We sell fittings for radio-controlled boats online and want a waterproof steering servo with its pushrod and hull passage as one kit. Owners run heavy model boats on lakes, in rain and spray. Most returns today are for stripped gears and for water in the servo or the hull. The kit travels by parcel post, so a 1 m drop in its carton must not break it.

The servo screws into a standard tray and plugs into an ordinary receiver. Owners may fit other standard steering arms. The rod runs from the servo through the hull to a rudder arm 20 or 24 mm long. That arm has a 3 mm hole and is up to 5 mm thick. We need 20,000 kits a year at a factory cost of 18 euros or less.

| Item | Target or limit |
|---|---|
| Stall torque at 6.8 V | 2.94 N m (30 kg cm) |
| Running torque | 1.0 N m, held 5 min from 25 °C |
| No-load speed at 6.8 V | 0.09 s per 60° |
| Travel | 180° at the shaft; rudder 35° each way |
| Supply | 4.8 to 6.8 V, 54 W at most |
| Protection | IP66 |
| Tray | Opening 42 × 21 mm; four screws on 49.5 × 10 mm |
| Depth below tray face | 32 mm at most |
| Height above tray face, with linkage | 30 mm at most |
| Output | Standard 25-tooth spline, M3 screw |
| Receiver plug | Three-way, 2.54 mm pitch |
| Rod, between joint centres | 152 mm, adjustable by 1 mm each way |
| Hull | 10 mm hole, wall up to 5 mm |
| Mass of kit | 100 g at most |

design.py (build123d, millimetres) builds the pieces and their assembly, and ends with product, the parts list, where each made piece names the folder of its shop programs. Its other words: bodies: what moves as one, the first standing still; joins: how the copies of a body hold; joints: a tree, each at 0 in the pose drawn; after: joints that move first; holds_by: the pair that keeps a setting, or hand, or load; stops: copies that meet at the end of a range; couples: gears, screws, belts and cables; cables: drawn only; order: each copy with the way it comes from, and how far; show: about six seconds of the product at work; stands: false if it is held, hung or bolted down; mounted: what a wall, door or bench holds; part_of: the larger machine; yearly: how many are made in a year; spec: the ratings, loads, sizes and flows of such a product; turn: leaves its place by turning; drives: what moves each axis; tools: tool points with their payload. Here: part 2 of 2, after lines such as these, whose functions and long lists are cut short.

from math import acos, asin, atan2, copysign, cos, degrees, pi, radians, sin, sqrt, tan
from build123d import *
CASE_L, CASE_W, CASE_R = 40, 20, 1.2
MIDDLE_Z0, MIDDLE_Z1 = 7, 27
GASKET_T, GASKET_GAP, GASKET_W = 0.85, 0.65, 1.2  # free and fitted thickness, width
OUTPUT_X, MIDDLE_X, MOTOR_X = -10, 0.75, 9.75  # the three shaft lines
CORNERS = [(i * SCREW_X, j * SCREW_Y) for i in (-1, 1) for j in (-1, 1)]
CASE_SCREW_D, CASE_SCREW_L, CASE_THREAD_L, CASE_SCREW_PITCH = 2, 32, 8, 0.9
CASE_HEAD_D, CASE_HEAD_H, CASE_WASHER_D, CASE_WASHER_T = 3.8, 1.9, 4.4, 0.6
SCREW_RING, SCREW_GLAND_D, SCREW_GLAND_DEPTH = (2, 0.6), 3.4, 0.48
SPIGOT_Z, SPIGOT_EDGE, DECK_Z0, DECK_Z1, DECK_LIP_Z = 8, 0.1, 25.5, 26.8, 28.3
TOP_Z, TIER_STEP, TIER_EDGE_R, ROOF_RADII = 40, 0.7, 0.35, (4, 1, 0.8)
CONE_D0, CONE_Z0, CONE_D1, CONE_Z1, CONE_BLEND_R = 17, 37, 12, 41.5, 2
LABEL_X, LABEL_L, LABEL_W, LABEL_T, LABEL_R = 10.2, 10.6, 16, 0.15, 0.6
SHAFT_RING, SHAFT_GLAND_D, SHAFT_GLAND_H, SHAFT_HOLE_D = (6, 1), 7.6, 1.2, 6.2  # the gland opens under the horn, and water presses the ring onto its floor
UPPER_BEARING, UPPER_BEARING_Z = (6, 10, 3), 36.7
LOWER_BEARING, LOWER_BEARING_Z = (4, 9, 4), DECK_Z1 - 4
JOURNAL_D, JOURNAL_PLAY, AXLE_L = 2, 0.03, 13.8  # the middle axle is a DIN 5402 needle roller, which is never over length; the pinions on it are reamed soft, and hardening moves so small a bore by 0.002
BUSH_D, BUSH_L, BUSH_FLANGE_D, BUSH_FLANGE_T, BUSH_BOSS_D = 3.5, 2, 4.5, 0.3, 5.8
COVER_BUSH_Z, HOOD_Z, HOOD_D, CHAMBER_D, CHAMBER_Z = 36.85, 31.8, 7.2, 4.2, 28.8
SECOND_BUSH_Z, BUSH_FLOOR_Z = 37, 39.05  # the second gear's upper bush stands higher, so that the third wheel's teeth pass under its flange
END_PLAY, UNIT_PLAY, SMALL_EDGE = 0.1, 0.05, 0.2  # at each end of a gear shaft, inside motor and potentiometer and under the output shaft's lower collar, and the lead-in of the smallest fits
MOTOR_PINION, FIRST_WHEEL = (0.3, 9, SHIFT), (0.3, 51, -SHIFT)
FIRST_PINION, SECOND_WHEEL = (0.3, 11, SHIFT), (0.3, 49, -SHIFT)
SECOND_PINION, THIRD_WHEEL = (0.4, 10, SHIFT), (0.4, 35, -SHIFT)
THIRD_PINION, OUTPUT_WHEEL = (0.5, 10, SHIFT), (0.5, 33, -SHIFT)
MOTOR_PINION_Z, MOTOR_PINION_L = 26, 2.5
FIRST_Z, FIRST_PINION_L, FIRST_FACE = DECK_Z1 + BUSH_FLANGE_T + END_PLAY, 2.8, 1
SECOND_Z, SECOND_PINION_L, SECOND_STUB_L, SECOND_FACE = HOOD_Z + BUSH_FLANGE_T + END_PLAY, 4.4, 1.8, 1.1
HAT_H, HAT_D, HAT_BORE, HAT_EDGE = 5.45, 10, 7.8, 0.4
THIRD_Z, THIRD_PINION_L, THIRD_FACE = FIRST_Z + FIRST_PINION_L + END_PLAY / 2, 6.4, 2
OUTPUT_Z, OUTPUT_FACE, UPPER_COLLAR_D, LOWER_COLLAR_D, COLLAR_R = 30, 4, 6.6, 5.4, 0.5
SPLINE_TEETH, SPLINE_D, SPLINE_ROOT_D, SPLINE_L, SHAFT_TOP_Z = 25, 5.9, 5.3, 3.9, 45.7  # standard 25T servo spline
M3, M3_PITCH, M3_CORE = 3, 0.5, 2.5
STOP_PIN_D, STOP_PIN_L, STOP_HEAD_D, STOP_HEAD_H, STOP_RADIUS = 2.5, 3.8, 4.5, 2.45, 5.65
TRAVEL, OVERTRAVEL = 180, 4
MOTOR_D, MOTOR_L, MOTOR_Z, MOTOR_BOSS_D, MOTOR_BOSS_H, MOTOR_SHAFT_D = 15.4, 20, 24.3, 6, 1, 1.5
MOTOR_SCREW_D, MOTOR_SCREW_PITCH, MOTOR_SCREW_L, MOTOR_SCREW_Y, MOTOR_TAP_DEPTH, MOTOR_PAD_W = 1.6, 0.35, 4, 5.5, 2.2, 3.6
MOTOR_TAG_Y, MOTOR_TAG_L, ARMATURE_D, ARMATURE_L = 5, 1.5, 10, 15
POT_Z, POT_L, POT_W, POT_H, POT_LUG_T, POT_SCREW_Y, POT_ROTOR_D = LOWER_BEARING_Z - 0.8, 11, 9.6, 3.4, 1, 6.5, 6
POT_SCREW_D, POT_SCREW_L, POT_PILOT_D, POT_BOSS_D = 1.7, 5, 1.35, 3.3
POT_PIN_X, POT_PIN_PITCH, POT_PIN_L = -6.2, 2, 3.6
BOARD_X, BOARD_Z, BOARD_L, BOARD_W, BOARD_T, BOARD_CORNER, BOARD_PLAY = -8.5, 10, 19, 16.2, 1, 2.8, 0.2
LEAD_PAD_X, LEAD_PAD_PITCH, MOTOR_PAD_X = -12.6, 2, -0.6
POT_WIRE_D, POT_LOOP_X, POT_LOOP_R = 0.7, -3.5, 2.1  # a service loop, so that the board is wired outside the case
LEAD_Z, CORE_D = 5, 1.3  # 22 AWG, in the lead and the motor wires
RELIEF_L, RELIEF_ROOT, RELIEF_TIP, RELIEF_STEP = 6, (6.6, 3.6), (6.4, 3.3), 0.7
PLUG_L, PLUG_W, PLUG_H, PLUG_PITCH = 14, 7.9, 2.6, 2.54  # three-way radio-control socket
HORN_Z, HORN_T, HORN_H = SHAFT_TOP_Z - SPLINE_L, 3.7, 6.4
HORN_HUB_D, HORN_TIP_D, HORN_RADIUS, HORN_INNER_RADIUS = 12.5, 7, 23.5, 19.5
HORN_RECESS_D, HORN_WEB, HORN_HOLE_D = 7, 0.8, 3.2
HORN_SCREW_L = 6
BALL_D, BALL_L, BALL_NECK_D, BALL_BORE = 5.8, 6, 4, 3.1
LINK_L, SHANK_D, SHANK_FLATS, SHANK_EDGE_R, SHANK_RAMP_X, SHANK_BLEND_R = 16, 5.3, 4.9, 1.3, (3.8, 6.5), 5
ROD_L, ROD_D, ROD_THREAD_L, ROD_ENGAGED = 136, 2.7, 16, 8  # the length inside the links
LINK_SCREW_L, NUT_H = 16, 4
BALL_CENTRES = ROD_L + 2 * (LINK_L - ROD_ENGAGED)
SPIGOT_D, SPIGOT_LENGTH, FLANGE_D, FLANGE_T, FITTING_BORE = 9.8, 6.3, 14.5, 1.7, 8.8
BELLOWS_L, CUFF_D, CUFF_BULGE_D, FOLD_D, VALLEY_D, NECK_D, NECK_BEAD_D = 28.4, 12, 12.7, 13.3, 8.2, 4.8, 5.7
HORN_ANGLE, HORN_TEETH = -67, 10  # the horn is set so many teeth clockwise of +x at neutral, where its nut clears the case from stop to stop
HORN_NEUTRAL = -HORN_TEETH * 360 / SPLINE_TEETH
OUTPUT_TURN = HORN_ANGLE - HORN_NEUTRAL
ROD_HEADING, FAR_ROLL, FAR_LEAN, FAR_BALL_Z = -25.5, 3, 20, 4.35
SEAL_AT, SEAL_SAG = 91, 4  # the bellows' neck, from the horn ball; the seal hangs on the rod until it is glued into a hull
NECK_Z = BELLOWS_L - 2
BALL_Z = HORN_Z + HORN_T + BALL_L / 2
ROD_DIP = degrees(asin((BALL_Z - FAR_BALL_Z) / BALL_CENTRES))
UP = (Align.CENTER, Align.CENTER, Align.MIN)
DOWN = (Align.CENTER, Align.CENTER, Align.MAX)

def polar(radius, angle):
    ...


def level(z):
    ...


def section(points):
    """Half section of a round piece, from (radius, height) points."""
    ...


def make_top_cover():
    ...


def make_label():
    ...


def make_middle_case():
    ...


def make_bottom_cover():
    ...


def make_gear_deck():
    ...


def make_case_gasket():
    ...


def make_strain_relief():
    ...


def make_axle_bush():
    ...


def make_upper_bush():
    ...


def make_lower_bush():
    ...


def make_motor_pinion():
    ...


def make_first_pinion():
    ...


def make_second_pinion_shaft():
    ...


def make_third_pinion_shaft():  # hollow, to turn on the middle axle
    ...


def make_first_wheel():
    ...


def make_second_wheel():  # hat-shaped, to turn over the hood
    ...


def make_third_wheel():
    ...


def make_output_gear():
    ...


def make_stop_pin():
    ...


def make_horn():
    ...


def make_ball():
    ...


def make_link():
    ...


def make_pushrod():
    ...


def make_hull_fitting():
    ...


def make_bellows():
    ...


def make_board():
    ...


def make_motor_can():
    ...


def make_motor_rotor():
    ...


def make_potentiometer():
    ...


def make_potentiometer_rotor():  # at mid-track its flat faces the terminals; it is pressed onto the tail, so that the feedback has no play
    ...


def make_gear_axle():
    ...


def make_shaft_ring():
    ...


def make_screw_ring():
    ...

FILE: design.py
def pan_screw(d, length, head_d, head_h, tip_end, tip_l):
    with BuildPart() as screw:
        revolve(section([(0, -length), (tip_end / 2, -length), (d / 2, tip_l - length), (d / 2, 0), (head_d / 2, 0), (head_d / 2, head_h), (0, head_h)]), Axis.Z)
        fillet(screw.edges().group_by(Axis.Z)[-1], 0.45 * head_h)
        with Locations((0, 0, head_h)):
            for turn in (0, 90):
                Box(d, 0.25 * d, 0.55 * head_h, rotation=(0, 0, turn), align=DOWN, mode=Mode.SUBTRACT)
    return screw.part


def tapping_screw(d, length, head_d, head_h):
    return pan_screw(d, length, head_d, head_h, 0.2 * d, 0.8 * d)


def make_case_screw():  # its washer head bears on the nylon round the ring's gland
    with BuildPart() as screw:
        Cylinder(CASE_WASHER_D / 2, CASE_WASHER_T, align=UP)
        fillet(screw.edges().group_by(Axis.Z)[-1], SMALL_EDGE)
        add(tapping_screw(CASE_SCREW_D, CASE_SCREW_L, CASE_HEAD_D, CASE_HEAD_H))
    return screw.part


def make_potentiometer_screw():
    return tapping_screw(POT_SCREW_D, POT_SCREW_L, 3.2, 1.4)


def make_motor_screw():  # ISO 7045
    return pan_screw(MOTOR_SCREW_D, MOTOR_SCREW_L, 3.2, 1.3, 1.2, 0.2)


def make_horn_screw():  # ISO 7380
    with BuildPart() as screw:
        with BuildSketch(Plane.XZ):
            with BuildLine():
                Polyline((1.2, 1.65), (0, 1.65), (0, -HORN_SCREW_L), (1.15, -HORN_SCREW_L), (M3 / 2, 0.35 - HORN_SCREW_L), (M3 / 2, 0), (2.85, 0), (2.85, 0.25))
                RadiusArc((2.85, 0.25), (1.2, 1.65), -3)
            make_face()
        revolve(axis=Axis.Z)
        with BuildSketch(level(1.65)):
            RegularPolygon(1, 6, major_radius=False)
        extrude(amount=-1.1, mode=Mode.SUBTRACT)
    return screw.part


def make_link_screw():  # ISO 4762
    with BuildPart() as screw:
        Cylinder(5.5 / 2, M3, align=UP)
        Cylinder(M3 / 2, LINK_SCREW_L, align=DOWN)
        chamfer(screw.edges().group_by(Axis.Z)[0], 0.3)
        fillet(screw.edges().group_by(Axis.Z)[-1], 0.6)
        with BuildSketch(level(M3)):
            RegularPolygon(1.25, 6, major_radius=False)
        extrude(amount=-1.6, mode=Mode.SUBTRACT)
        with Locations((0, 0, M3)):
            Cone(1.2, 1.55, 0.35, align=DOWN, mode=Mode.SUBTRACT)
    return screw.part


def make_lock_nut():  # ISO 10511
    with BuildPart() as nut:
        with BuildSketch():
            RegularPolygon(5.5 / 2, 6, major_radius=False)
        extrude(amount=NUT_H)
        revolve(section([(M3 / 2, 0), (2.7, 0), (3.2, 0.35), (3.2, 2.05), (2.7, 2.4), (2.6, 2.4), (2.6, 3.5), (2.2, NUT_H), (M3 / 2, NUT_H)]), Axis.Z, mode=Mode.INTERSECT)
    return nut.part


def make_plug():
    with BuildPart() as plug:
        Box(PLUG_L, PLUG_W, PLUG_H, align=(Align.MIN, Align.CENTER, Align.MIN))
        chamfer(plug.edges().filter_by(Axis.X).group_by(Axis.Z)[0], 0.6)  # key
        with Locations(*[(0, k * PLUG_PITCH) for k in (-1, 0, 1)]):
            with Locations((PLUG_L, 0, PLUG_H / 2)):
                Box(12, 1, 1, mode=Mode.SUBTRACT)
            with Locations((PLUG_L - 5, 0, PLUG_H)):
                Box(4, 1.5, 0.8, mode=Mode.SUBTRACT)
    return plug.part


# Places


def meshed(driver, turn, follower, toward):
    """The turn at which the follower has a gap where the driver, turned so, has a tooth."""
    return toward + 180 - (0.5 - (toward - turn) * driver[1] / 360) * 360 / follower[1]


THIRD_TURN = meshed(OUTPUT_WHEEL, OUTPUT_TURN, THIRD_PINION, 0)
SECOND_TURN = meshed(THIRD_WHEEL, THIRD_TURN, SECOND_PINION, 0)
FIRST_TURN = meshed(SECOND_WHEEL, SECOND_TURN, FIRST_PINION, 180)
MOTOR_TURN = meshed(FIRST_WHEEL, FIRST_TURN, MOTOR_PINION, 0)
OUTPUT = Location((OUTPUT_X, 0, 0), OUTPUT_TURN)
HORN = Location((OUTPUT_X, 0, 0), HORN_ANGLE)
THIRD = Location((MIDDLE_X, 0, THIRD_Z), THIRD_TURN)
SECOND = Location((MOTOR_X, 0, SECOND_Z), SECOND_TURN)
FIRST = Location((MIDDLE_X, 0, FIRST_Z), FIRST_TURN)
ROTOR = Location((MOTOR_X, 0, 0), MOTOR_TURN)
NEAR = HORN * Pos(HORN_RADIUS, 0, BALL_Z)
ROD = Location(NEAR.position, ROD_HEADING) * Rot(Y=ROD_DIP)
FAR_EYE = ROD * Pos(BALL_CENTRES, 0, 0) * Rot(X=-90 - FAR_ROLL)
FAR = FAR_EYE * Rot(Y=FAR_LEAN)
SEAL = ROD * Pos(SEAL_AT, 0, 0) * Rot(Y=90 - SEAL_SAG) * Pos(0, 0, -NECK_Z)
PLUG_AT, LEAD_LOOP = (-85, 65), (-125, 22)  # the loop's middle along x, and its radius
PLUG = Pos(*PLUG_AT)
# The lead as it rises from the strain relief: place, heading, and the way across its cores
LEAD_RISE = [((-33.2, 1.8, 9.8), (-0.65, 0.3, 0.7), (0.5, 0.8, 0.2)), ((-42, 6, 17.7), (-0.75, 0.35, 0.55), (0.55, 0.65, 0.4)), ((-68, 16, 24), (-0.95, 0.3, 0), (0.3, 0.95, 0))]
OVER = Rot(X=180)

if __name__ == "__main__":
    gasket, bush, link, ball, motor_screw = make_case_gasket(), make_axle_bush(), make_link(), make_ball(), make_motor_screw()
    case_screw, screw_ring, pot_screw, link_screw, nut = make_case_screw(), make_screw_ring(), make_potentiometer_screw(), make_link_screw(), make_lock_nut()
    assembly = Compound(children=[
        Location() * make_middle_case(),  # Middle case-1
        Location() * make_top_cover(),  # Top cover-1
        Location() * make_bottom_cover(),  # Bottom cover-1
        Location() * make_gear_deck(),  # Gear deck-1
        Pos(LABEL_X, 0, TOP_Z - LABEL_T) * make_label(),  # Label-1
        *[Pos(0, 0, z) * gasket for z in (MIDDLE_Z1 + GASKET_GAP / 2, MIDDLE_Z0 - GASKET_GAP / 2)],  # Case gasket
        Pos(-CASE_L / 2, 0, LEAD_Z) * make_strain_relief(),  # Strain relief-1
        *[Pos(x, y, CASE_HEAD_H) * OVER * case_screw for x, y in CORNERS],  # Case screw
        *[Pos(x, y, CASE_HEAD_H + SCREW_GLAND_DEPTH / 2) * screw_ring for x, y in CORNERS],  # Screw ring
        Pos(MIDDLE_X, 0, DECK_Z1) * bush,  # Axle bush-1
        Pos(MOTOR_X, 0, HOOD_Z) * bush,  # Axle bush-2
        Pos(MIDDLE_X, 0, COVER_BUSH_Z) * OVER * bush,  # Axle bush-3
        Pos(MOTOR_X, 0, SECOND_BUSH_Z) * OVER * bush,  # Axle bush-4
        Pos(MIDDLE_X, 0, DECK_Z1 - BUSH_L) * make_gear_axle(),  # Gear axle-1
        Pos(MOTOR_X, 0, MOTOR_Z) * make_motor_can(),  # Motor can-1
        *[Pos(MOTOR_X, side * MOTOR_SCREW_Y, DECK_Z1) * motor_screw for side in (-1, 1)],  # Motor screw
        ROTOR * Pos(0, 0, MOTOR_Z) * make_motor_rotor(),  # Motor rotor-1
        ROTOR * Pos(0, 0, MOTOR_PINION_Z) * make_motor_pinion(),  # Motor pinion-1
        FIRST * make_first_pinion(),  # First pinion-1
        FIRST * make_first_wheel(),  # First wheel-1
        SECOND * make_second_pinion_shaft(),  # Second pinion shaft-1
        SECOND * Pos(0, 0, SECOND_STUB_L - HAT_H) * make_second_wheel(),  # Second wheel-1
        THIRD * make_third_pinion_shaft(),  # Third pinion shaft-1
        THIRD * Pos(0, 0, THIRD_PINION_L - THIRD_FACE) * make_third_wheel(),  # Third wheel-1
        OUTPUT * Pos(0, 0, OUTPUT_Z) * make_output_gear(),  # Output gear-1
        OUTPUT * Pos(-STOP_RADIUS, 0, OUTPUT_Z + OUTPUT_FACE) * make_stop_pin(),  # Stop pin-1
        Pos(OUTPUT_X, 0, UPPER_BEARING_Z) * make_upper_bush(),  # Upper bush-1
        Pos(OUTPUT_X, 0, LOWER_BEARING_Z) * make_lower_bush(),  # Lower bush-1
        Pos(OUTPUT_X, 0, CONE_Z1 - SHAFT_GLAND_H + SHAFT_RING[1] / 2) * make_shaft_ring(),  # Shaft ring-1
        Pos(OUTPUT_X, 0, POT_Z) * make_potentiometer(),  # Potentiometer-1
        OUTPUT * Pos(0, 0, POT_Z) * make_potentiometer_rotor(),  # Potentiometer rotor-1
        *[Pos(OUTPUT_X, side * POT_SCREW_Y, POT_Z - POT_LUG_T) * OVER * pot_screw for side in (-1, 1)],  # Potentiometer screw
        Pos(BOARD_X, 0, BOARD_Z) * make_board(),  # Board-1
        PLUG * make_plug(),  # Plug-1
        HORN * Pos(0, 0, HORN_Z) * make_horn(),  # Horn-1
        HORN * Pos(0, 0, SHAFT_TOP_Z + HORN_WEB) * make_horn_screw(),  # Horn screw-1
        *[place * ball for place in (NEAR, FAR)],  # Ball
        NEAR * Pos(0, 0, BALL_L / 2) * link_screw,  # Link screw-1
        FAR * Pos(0, 0, LINK_SCREW_L - NUT_H - BALL_L / 2) * link_screw,  # Link screw-2
        NEAR * Pos(0, 0, BALL_L / 2 - LINK_SCREW_L + NUT_H) * OVER * nut,  # Lock nut-1
        FAR * Pos(0, 0, -BALL_L / 2) * OVER * nut,  # Lock nut-2
        *[place * link for place in (ROD, FAR_EYE * Rot(Z=180))],  # Link
        ROD * Pos(LINK_L - ROD_ENGAGED, 0, 0) * Rot(Y=90) * make_pushrod(),  # Pushrod-1
        SEAL * make_hull_fitting(),  # Hull fitting-1
        SEAL * make_bellows(),  # Bellows-1
    ])


def made(name, material, finish):
    return {name: {"folder": name.lower().replace(" ", "_"), "material": material, "finish": finish}}


def copies(name, count):
    return [f"{name}-{k + 1}" for k in range(count)]


def point(place, x=0, y=0, z=0):
    return list((place * Pos(x, y, z)).position)


def way(place, x=0, y=0, z=0):
    return list((place * Pos(x, y, z)).position - place.position)


def shaft_line(name, x, **more):
    return {"name": name, "type": "hinge", "on": "case", "moves": name, "at": [x, 0, OUTPUT_Z], "axis": [0, 0, 1], **more}


def mesh(follows, drive, pinion, wheel, between):
    return {"follows": follows, "drive": drive, "ratio": -wheel[1] / pinion[1], "between": between}


def put(*names, side=(0, 0, 1), travel=30):
    return {"put": list(names), "from": list(side), "travel": travel}


def wire(d, colour, *points):
    return {"d": d, "finish": f"{colour} plastic", "through": [["case", list(at), list(heading)] for at, heading in points]}


def lead_core(k, colour):
    """One core of the flat lead, from its pad through the strain relief and round a loose loop to the plug."""
    y, pad_y, floor, bend = k * CORE_D, k * LEAD_PAD_PITCH, CORE_D / 2, 4.2
    plug_x, plug_y = PLUG_AT
    loop_x, loop_r = LEAD_LOOP
    twisted = [(Vector(at) + Vector(across).normalized() * y, heading) for at, heading, across in LEAD_RISE]
    return wire(CORE_D, colour, ((LEAD_PAD_X, pad_y, BOARD_Z), BELOW), ((LEAD_PAD_X - bend, y, LEAD_Z), OUT), ((-CASE_L / 2 - RELIEF_L, y, LEAD_Z), OUT), *twisted,
                ((loop_x, plug_y - 2 * loop_r + y, floor), OUT), ((loop_x - loop_r + y, plug_y - loop_r, floor), (0, 1, 0)), ((loop_x, plug_y - y, floor), (1, 0, 0)),
                ((plug_x, plug_y - k * PLUG_PITCH, PLUG_H / 2), (1, 0, 0)))


def motor_wire(side, colour):
    y, z = side * MOTOR_TAG_Y, MOTOR_Z - MOTOR_L - 1
    return wire(CORE_D, colour, ((MOTOR_X - 0.15, y, z), OUT), ((MOTOR_PAD_X + 4, y, z), OUT), ((MOTOR_PAD_X, y, z + 4), ABOVE), ((MOTOR_PAD_X, y, BOARD_Z), ABOVE))


def potentiometer_wire(k, colour):
    """From its terminal under the potentiometer, round the service loop and back over the board to its pad."""
    x, y, r = OUTPUT_X + POT_PIN_X, k * POT_PIN_PITCH, POT_LOOP_R
    high, ahead = POT_Z - POT_LUG_T - POT_PIN_L + 0.2, (1, 0, 0)
    low = high - 2 * r
    return wire(POT_WIRE_D, colour, ((x, y, high), ahead), ((POT_LOOP_X - r, y, high), ahead), ((POT_LOOP_X, y, high - r), BELOW), ((POT_LOOP_X - r, y, low), OUT),
                ((x + r, y, low), OUT), ((x, y, low - r), BELOW), ((x, y, BOARD_Z + BOARD_T), BELOW))


def steer(angle, seconds):
    neutral, ball = Vector(polar(HORN_RADIUS, HORN_NEUTRAL)), Vector(polar(HORN_RADIUS, HORN_NEUTRAL + angle))
    run, output = neutral + Vector(polar(SEAL_AT, HORN_NEUTRAL + 90)) - ball, HORN_NEUTRAL + angle - HORN_ANGLE
    move = {"output": output, "horn ball.tilt": ROD_DIP, "horn ball.lean": ROD_HEADING + output - degrees(atan2(run.Y, run.X)), "seal": run.length - SEAL_AT, "rudder ball.lean": angle / 3 - FAR_LEAN}
    return {"move": move, "seconds": seconds, "steady": True}


ABOVE, BELOW, OUT = (0, 0, 1), (0, 0, -1), (-1, 0, 0)
ALONG_ROD, BACK_ALONG_ROD = way(ROD, x=1), way(ROD, x=-1)
BALL_TILT, STALL_TORQUE, THROW = 20, 2.94, 50
SWING = [HORN_NEUTRAL - HORN_ANGLE + side * TRAVEL / 2 for side in (-1, 1)]
SEAL_TRAVEL = [LINK_L + NECK_Z + FLANGE_T + SPIGOT_LENGTH - SEAL_AT + 0.3, BALL_CENTRES - LINK_L - SEAL_AT - (BELLOWS_L - NECK_Z) - 0.15]
NYLON, STAINLESS = "PA6-GF30", "stainless steel 420"
CASE_STEEL, BEARING_STEEL, TEMPERED_STEEL = "case-hardening steel 16MnCr5", "bearing steel 100Cr6", "alloy steel 42CrMo4"
MOTOR = "brushed DC servo motor 15.4 x 20, high-speed winding, carbon brushes, 6.8 V, 34000 rpm, 0.8 ohm, stall 8.5 A 15.3 mN m, knurled shaft 1.5, two M1.6 face holes"
POT = "hollow-shaft rotary potentiometer 5k, 220 degrees, press-fit D rotor"

product = {
    "name": "Waterproof 30 kg servo with steering pushrod",
    "yearly": 20000,
    "pieces": {
        **made("Middle case", "aluminium 6063-T6", "#d4237a anodised"),
        **made("Top cover", NYLON, "black plastic"),
        **made("Bottom cover", NYLON, "black plastic"),
        **made("Gear deck", NYLON, "black plastic"),
        **made("Label", "PET", "#d4237a plastic"),
        **made("Case gasket", "rubber NBR", "black rubber"),
        **made("Strain relief", "rubber NBR", "black rubber"),
        **made("Axle bush", "brass C360", "brass"),
        **made("Upper bush", "bronze CuSn8", "brass"),
        **made("Lower bush", "bronze CuSn8", "brass"),
        **made("Motor pinion", "brass C360", "brass"),
        **made("First pinion", CASE_STEEL, "steel"),
        **made("First wheel", TEMPERED_STEEL, "steel"),
        **made("Second pinion shaft", CASE_STEEL, "steel"),
        **made("Second wheel", CASE_STEEL, "steel"),
        **made("Third pinion shaft", CASE_STEEL, "steel"),
        **made("Third wheel", CASE_STEEL, "steel"),
        **made("Output gear", STAINLESS, "stainless steel"),
        **made("Stop pin", TEMPERED_STEEL, "steel"),
        **made("Board", "FR4", "green plastic"),
        **made("Horn", "aluminium 6061-T6", "black anodised"),
        **made("Ball", "brass C360", "nickel"),
        **made("Link", "PA6", "black plastic"),
        **made("Pushrod", "stainless steel 304", "stainless steel"),
        **made("Hull fitting", "aluminium 6061-T6", "aluminium"),
        **made("Bellows", "rubber EPDM", "black rubber"),
        "Motor can": {"bought": MOTOR, "material": "steel", "finish": "zinc steel", "grams": 11,
                      "threads": [{"male": False, "d": MOTOR_SCREW_D, "pitch": MOTOR_SCREW_PITCH, "from": [0, y, 0], "to": [0, y, -MOTOR_TAP_DEPTH]} for y in (-MOTOR_SCREW_Y, MOTOR_SCREW_Y)]},
        "Motor rotor": {"bought": MOTOR, "material": "steel", "finish": "copper", "grams": 5},
        "Potentiometer": {"bought": POT, "material": "PA6", "finish": "black plastic", "grams": 0.8},
        "Potentiometer rotor": {"bought": POT, "material": "acetal (POM)", "finish": "white plastic", "grams": 0.1},
        "Shaft ring": {"bought": "ORING {}x{}".format(*SHAFT_RING), "material": "rubber NBR"},
        "Screw ring": {"bought": "ORING {}x{}".format(*SCREW_RING), "material": "rubber NBR"},
        "Gear axle": {"bought": f"hardened and ground needle roller DIN 5402 {JOURNAL_D} x {AXLE_L}, 60 HRC", "material": BEARING_STEEL, "finish": "steel", "grams": 0.35},
        "Case screw": {"bought": f"washer-head screw for plastics {CASE_SCREW_D} x {CASE_SCREW_L}", "material": "stainless steel 304", "finish": "blackened steel", "grams": 0.9,
                       "threads": [{"male": True, "d": CASE_SCREW_D, "pitch": -CASE_SCREW_PITCH, "from": [0, 0, CASE_THREAD_L - CASE_SCREW_L], "to": [0, 0, -CASE_SCREW_L]}]},
        "Motor screw": {"bought": f"ISO7045 M{MOTOR_SCREW_D}x{MOTOR_SCREW_L}"},
        "Potentiometer screw": {"bought": f"TAPPING {POT_SCREW_D}x{POT_SCREW_L}"},
        "Horn screw": {"bought": f"ISO7380 M3x{HORN_SCREW_L}", "material": "stainless steel 304", "finish": "blackened steel"},
        "Link screw": {"bought": f"ISO4762 M3x{LINK_SCREW_L}", "material": "stainless steel 304", "finish": "stainless steel"},
        "Lock nut": {"bought": "ISO10511 M3", "material": "stainless steel 304", "finish": "stainless steel"},
        "Plug": {"bought": "three-way servo plug, 2.54 pitch, gold-plated high-current contacts, 10 A peak, 5 A steady, crimped on its 22 AWG lead", "material": "PA6", "finish": "black plastic", "grams": 1},
    },
    "bodies": {
        "case": ["Middle case-1"],
        "output": ["Output gear-1", "Stop pin-1", "Potentiometer rotor-1", "Horn-1", "Horn screw-1", "Ball-1", "Link screw-1", "Lock nut-1"],  # both screws take locking compound
        "third gear": ["Third pinion shaft-1", "Third wheel-1"],
        "second gear": ["Second pinion shaft-1", "Second wheel-1"],
        "first gear": ["First pinion-1", "First wheel-1"],
        "rotor": ["Motor rotor-1", "Motor pinion-1"],
        "rod": ["Pushrod-1", "Link-1", "Link-2"],  # the length is set by turning a link; once both are bolted on, two right-hand threads keep it
        "rudder bolt": ["Ball-2", "Link screw-2", "Lock nut-2"],  # the screw slides in its ball until it clamps the rudder arm
        "seal": ["Hull fitting-1", "Bellows-1"],
    },
    "joins": [
        ["Label-1", "Top cover-1", "glue"],
        *[[bush, seat, "press"] for bush, seat in zip(copies("Axle bush", 4), ["Gear deck-1", "Gear deck-1", "Top cover-1", "Top cover-1"])],
        ["Gear axle-1", "Axle bush-1", "glue"],  # retaining compound, so that the axle stands still and both gears turn on it
        ["Upper bush-1", "Top cover-1", "press"],  # both are greased, and the output shaft turns in them
        ["Lower bush-1", "Gear deck-1", "press"],
        ["Motor pinion-1", "Motor rotor-1", "press"],
        ["First wheel-1", "First pinion-1", "glue"],  # a slip fit with retaining compound, which leaves the thin pinion's bore at size; the teeth carry the torque
        ["Second wheel-1", "Second pinion shaft-1", "press"],
        ["Third wheel-1", "Third pinion shaft-1", "press"],
        ["Potentiometer rotor-1", "Output gear-1", "press"],
        ["Stop pin-1", "Output gear-1", "glue"],  # retaining compound; the bearing boss above keeps it in
        ["Bellows-1", "Hull fitting-1", "snap"],  # the cuff is stretched over the bead
        ["Ball-1", "Link-1", "snap"],
        ["Ball-2", "Link-2", "snap"],
    ],
    "joints": [
        # The servo's own 180 degrees. A rudder takes 35 each way; with the rod level and square to the horn at neutral, the link clears the horn's spine to 55.
        shaft_line("output", OUTPUT_X, range=SWING),
        shaft_line("third gear", MIDDLE_X),
        shaft_line("second gear", MOTOR_X),
        shaft_line("first gear", MIDDLE_X),
        shaft_line("rotor", MOTOR_X),
        # Horn ball: tilt lifts the rod, lean swings it about the bolt as far as the horn's spine on either side, turn rolls it.
        # Both eyes run free: the horn carries one end of the rod, and the boat's rudder arm the other.
        {"name": "horn ball", "type": "ball", "on": "output", "moves": "rod", "at": point(NEAR), "axis": ALONG_ROD, "after": {"horn ball.tilt": ROD_DIP}, "holds_by": "load",
         "range": {"tilt": [0, ROD_DIP + BALL_TILT], "lean": [-100, 180], "turn": [-BALL_TILT, BALL_TILT]}},
        {"name": "rudder ball", "type": "ball", "on": "rod", "moves": "rudder bolt", "at": point(FAR), "axis": way(FAR, z=1), "after": {"horn ball.tilt": ROD_DIP, "rudder ball.lean": -FAR_LEAN},
         "holds_by": "load", "range": {"tilt": [-BALL_TILT, BALL_TILT], "lean": [-FAR_LEAN - BALL_TILT, BALL_TILT - FAR_LEAN], "turn": [-180, 180]}},
        # In the boat the fitting is glued in, and the bellows bends and folds before the rod slides in its neck
        {"name": "seal", "type": "slide", "on": "rod", "moves": "seal", "at": point(ROD, x=SEAL_AT), "axis": ALONG_ROD, "range": SEAL_TRAVEL, "holds_by": ["Bellows-1", "Pushrod-1"]},
    ],
    "stops": [{"joint": "seal", "at": SEAL_TRAVEL[0], "between": ["Hull fitting-1", "Link-1"]}, {"joint": "seal", "at": SEAL_TRAVEL[1], "between": ["Bellows-1", "Link-2"]}],
    "couples": [  # all run in grease
        mesh("third gear", "output", THIRD_PINION, OUTPUT_WHEEL, ["Third pinion shaft-1", "Output gear-1"]),
        mesh("second gear", "third gear", SECOND_PINION, THIRD_WHEEL, ["Second pinion shaft-1", "Third wheel-1"]),
        mesh("first gear", "second gear", FIRST_PINION, SECOND_WHEEL, ["First pinion-1", "Second wheel-1"]),
        mesh("rotor", "first gear", MOTOR_PINION, FIRST_WHEEL, ["Motor pinion-1", "First wheel-1"]),
    ],
    "drives": [{"joint": "output", "by": ["Motor can-1", "Motor rotor-1"], "rated": 1.0, "peak": STALL_TORQUE, "speed": 667, "brake": False}],
    # Supply: 4.8 to 6.8 V, 7.9 A at stall, from the receiver's regulator by the red and brown cores to J1; 3.3 V, 5 mA from regulator U2.
    # Motor: MOSFET bridge Q1 to Q4, by two wires from J2; it drives either way, coasts or brakes, and no state of its two lines shorts the supply.
    # Current: shunt R6, through amplifier U3, to U1. Temperature: U1's own sensor. Potentiometer: 3.3 V, ground and wiper to U1, by three wires from RV1.
    # Command: pulses on the yellow core to U1. Its firmware, loaded at TP1 and no part of this design, must coast without pulses, and for 20 microseconds before it brakes or reverses, while R1 or R2 turns the high side off,
    # brake in time to stand at the commanded angle and before it reverses, hold the current to 3 A once it has been higher for 1 s, cut it to a fifth after 8 s of stall, and stop above 70 C.
    # The lead, with its strain relief on it, and the wires are soldered to the board outside the case; the relief then drops into the bottom cover's open notch.
    "cables": [
        *[lead_core(k, colour) for k, colour in ((-1, "#f5b324"), (0, "#d8201c"), (1, "#4a1a12"))],
        motor_wire(-1, "red"), motor_wire(1, "black"),
        *[potentiometer_wire(k, colour) for k, colour in ((-1, "red"), (0, "white"), (1, "black"))],
    ],
    "order": [
        put("Middle case-1"),
        {"group": "gearbox", "steps": [
            put("Gear deck-1"),
            put("Axle bush-1", "Axle bush-2"),
            put("Lower bush-1"),
            {"group": "first", "steps": [put("First pinion-1"), put("First wheel-1", side=BELOW)]},
            {"put": ["@first"], "path": [[-2.5, 0, 0], [0, 0, 20]]},
            put("Gear axle-1"),
            {"group": "motor", "steps": [put("Motor can-1", "Motor rotor-1"), put("Motor pinion-1")]},
            put("@motor", side=BELOW),
            put(*copies("Motor screw", 2)),
            {"group": "second", "steps": [put("Second wheel-1"), put("Second pinion shaft-1")]},
            put("@second"),
            {"group": "output", "steps": [put("Output gear-1"), put("Stop pin-1")]},
            put("@output"),
            put("Potentiometer-1", "Potentiometer rotor-1", side=BELOW),
            put(*copies("Potentiometer screw", 2), side=BELOW),
            {"group": "third", "steps": [put("Third pinion shaft-1"), put("Third wheel-1")]},
            put("@third")]},
        put("@gearbox"),
        put("Case gasket-1"),
        {"group": "top", "steps": [
            put("Top cover-1"),
            put("Axle bush-3", "Axle bush-4", side=BELOW),
            put("Upper bush-1", side=BELOW)]},
        put("@top"),
        put("Case gasket-2", side=BELOW),
        put("Board-1", side=BELOW),
        put("Strain relief-1", side=BELOW),
        put("Bottom cover-1", side=BELOW),
        put(*copies("Screw ring", 4), side=BELOW),
        put(*copies("Case screw", 4), side=BELOW, travel=40),
        put("Label-1"),
        put("Plug-1"),
        put("Shaft ring-1"),  # greased; its bore passes the spline untouched
        put("Horn-1"),
        put("Horn screw-1"),
        {"group": "linkage", "steps": [
            put("Pushrod-1"),
            {"group": "seal", "steps": [put("Hull fitting-1"), put("Bellows-1", side=way(SEAL, z=1))]},
            put("@seal", side=ALONG_ROD, travel=100),
            put("Link-1", side=BACK_ALONG_ROD),
            put("Link-2", side=ALONG_ROD),
            put("Ball-1"),
            put("Ball-2", side=way(FAR, z=1)),
            put("Link screw-2", side=way(FAR, z=1)),
            put("Lock nut-2", side=way(FAR, z=-1))]},
        put("@linkage"),
        put("Link screw-1"),
        put("Lock nut-1", side=BELOW, travel=8),
    ],
    "show": [steer(0, 1.2), *[steer(part * THROW / 2, 0.35) for part in (1, 2, 1, 0, -1, -2, -1, 0, 1, 2, 1, 0)],
             {"move": {name: 0 for name in steer(0, 0)["move"]}, "seconds": 1.2}],
    "stands": False, "mounted": ["Top cover-1"], "part_of": "model boat",  # screwed to the servo tray by its ears
    "tools": [{"on": "Ball-1", "at": point(NEAR), "payload_kg": 12.8}],  # it carries no weight: this is the push of 30 kg cm along the rod
    "spec": {"grams": 80,  # an estimate
             "volts": 6.8, "watts": 54, "ip": 66, "loads": [{"joint": "output", "newton_metres": STALL_TORQUE}],
             "work": [{"drive": "rotor", "by": "motor", "out": "output", "travel": TRAVEL, "newtons": 1000 * STALL_TORQUE, "rated": 14.2}], "mates": [["Horn-1", "M3"], ["Output gear-1", "M3"]]},
}
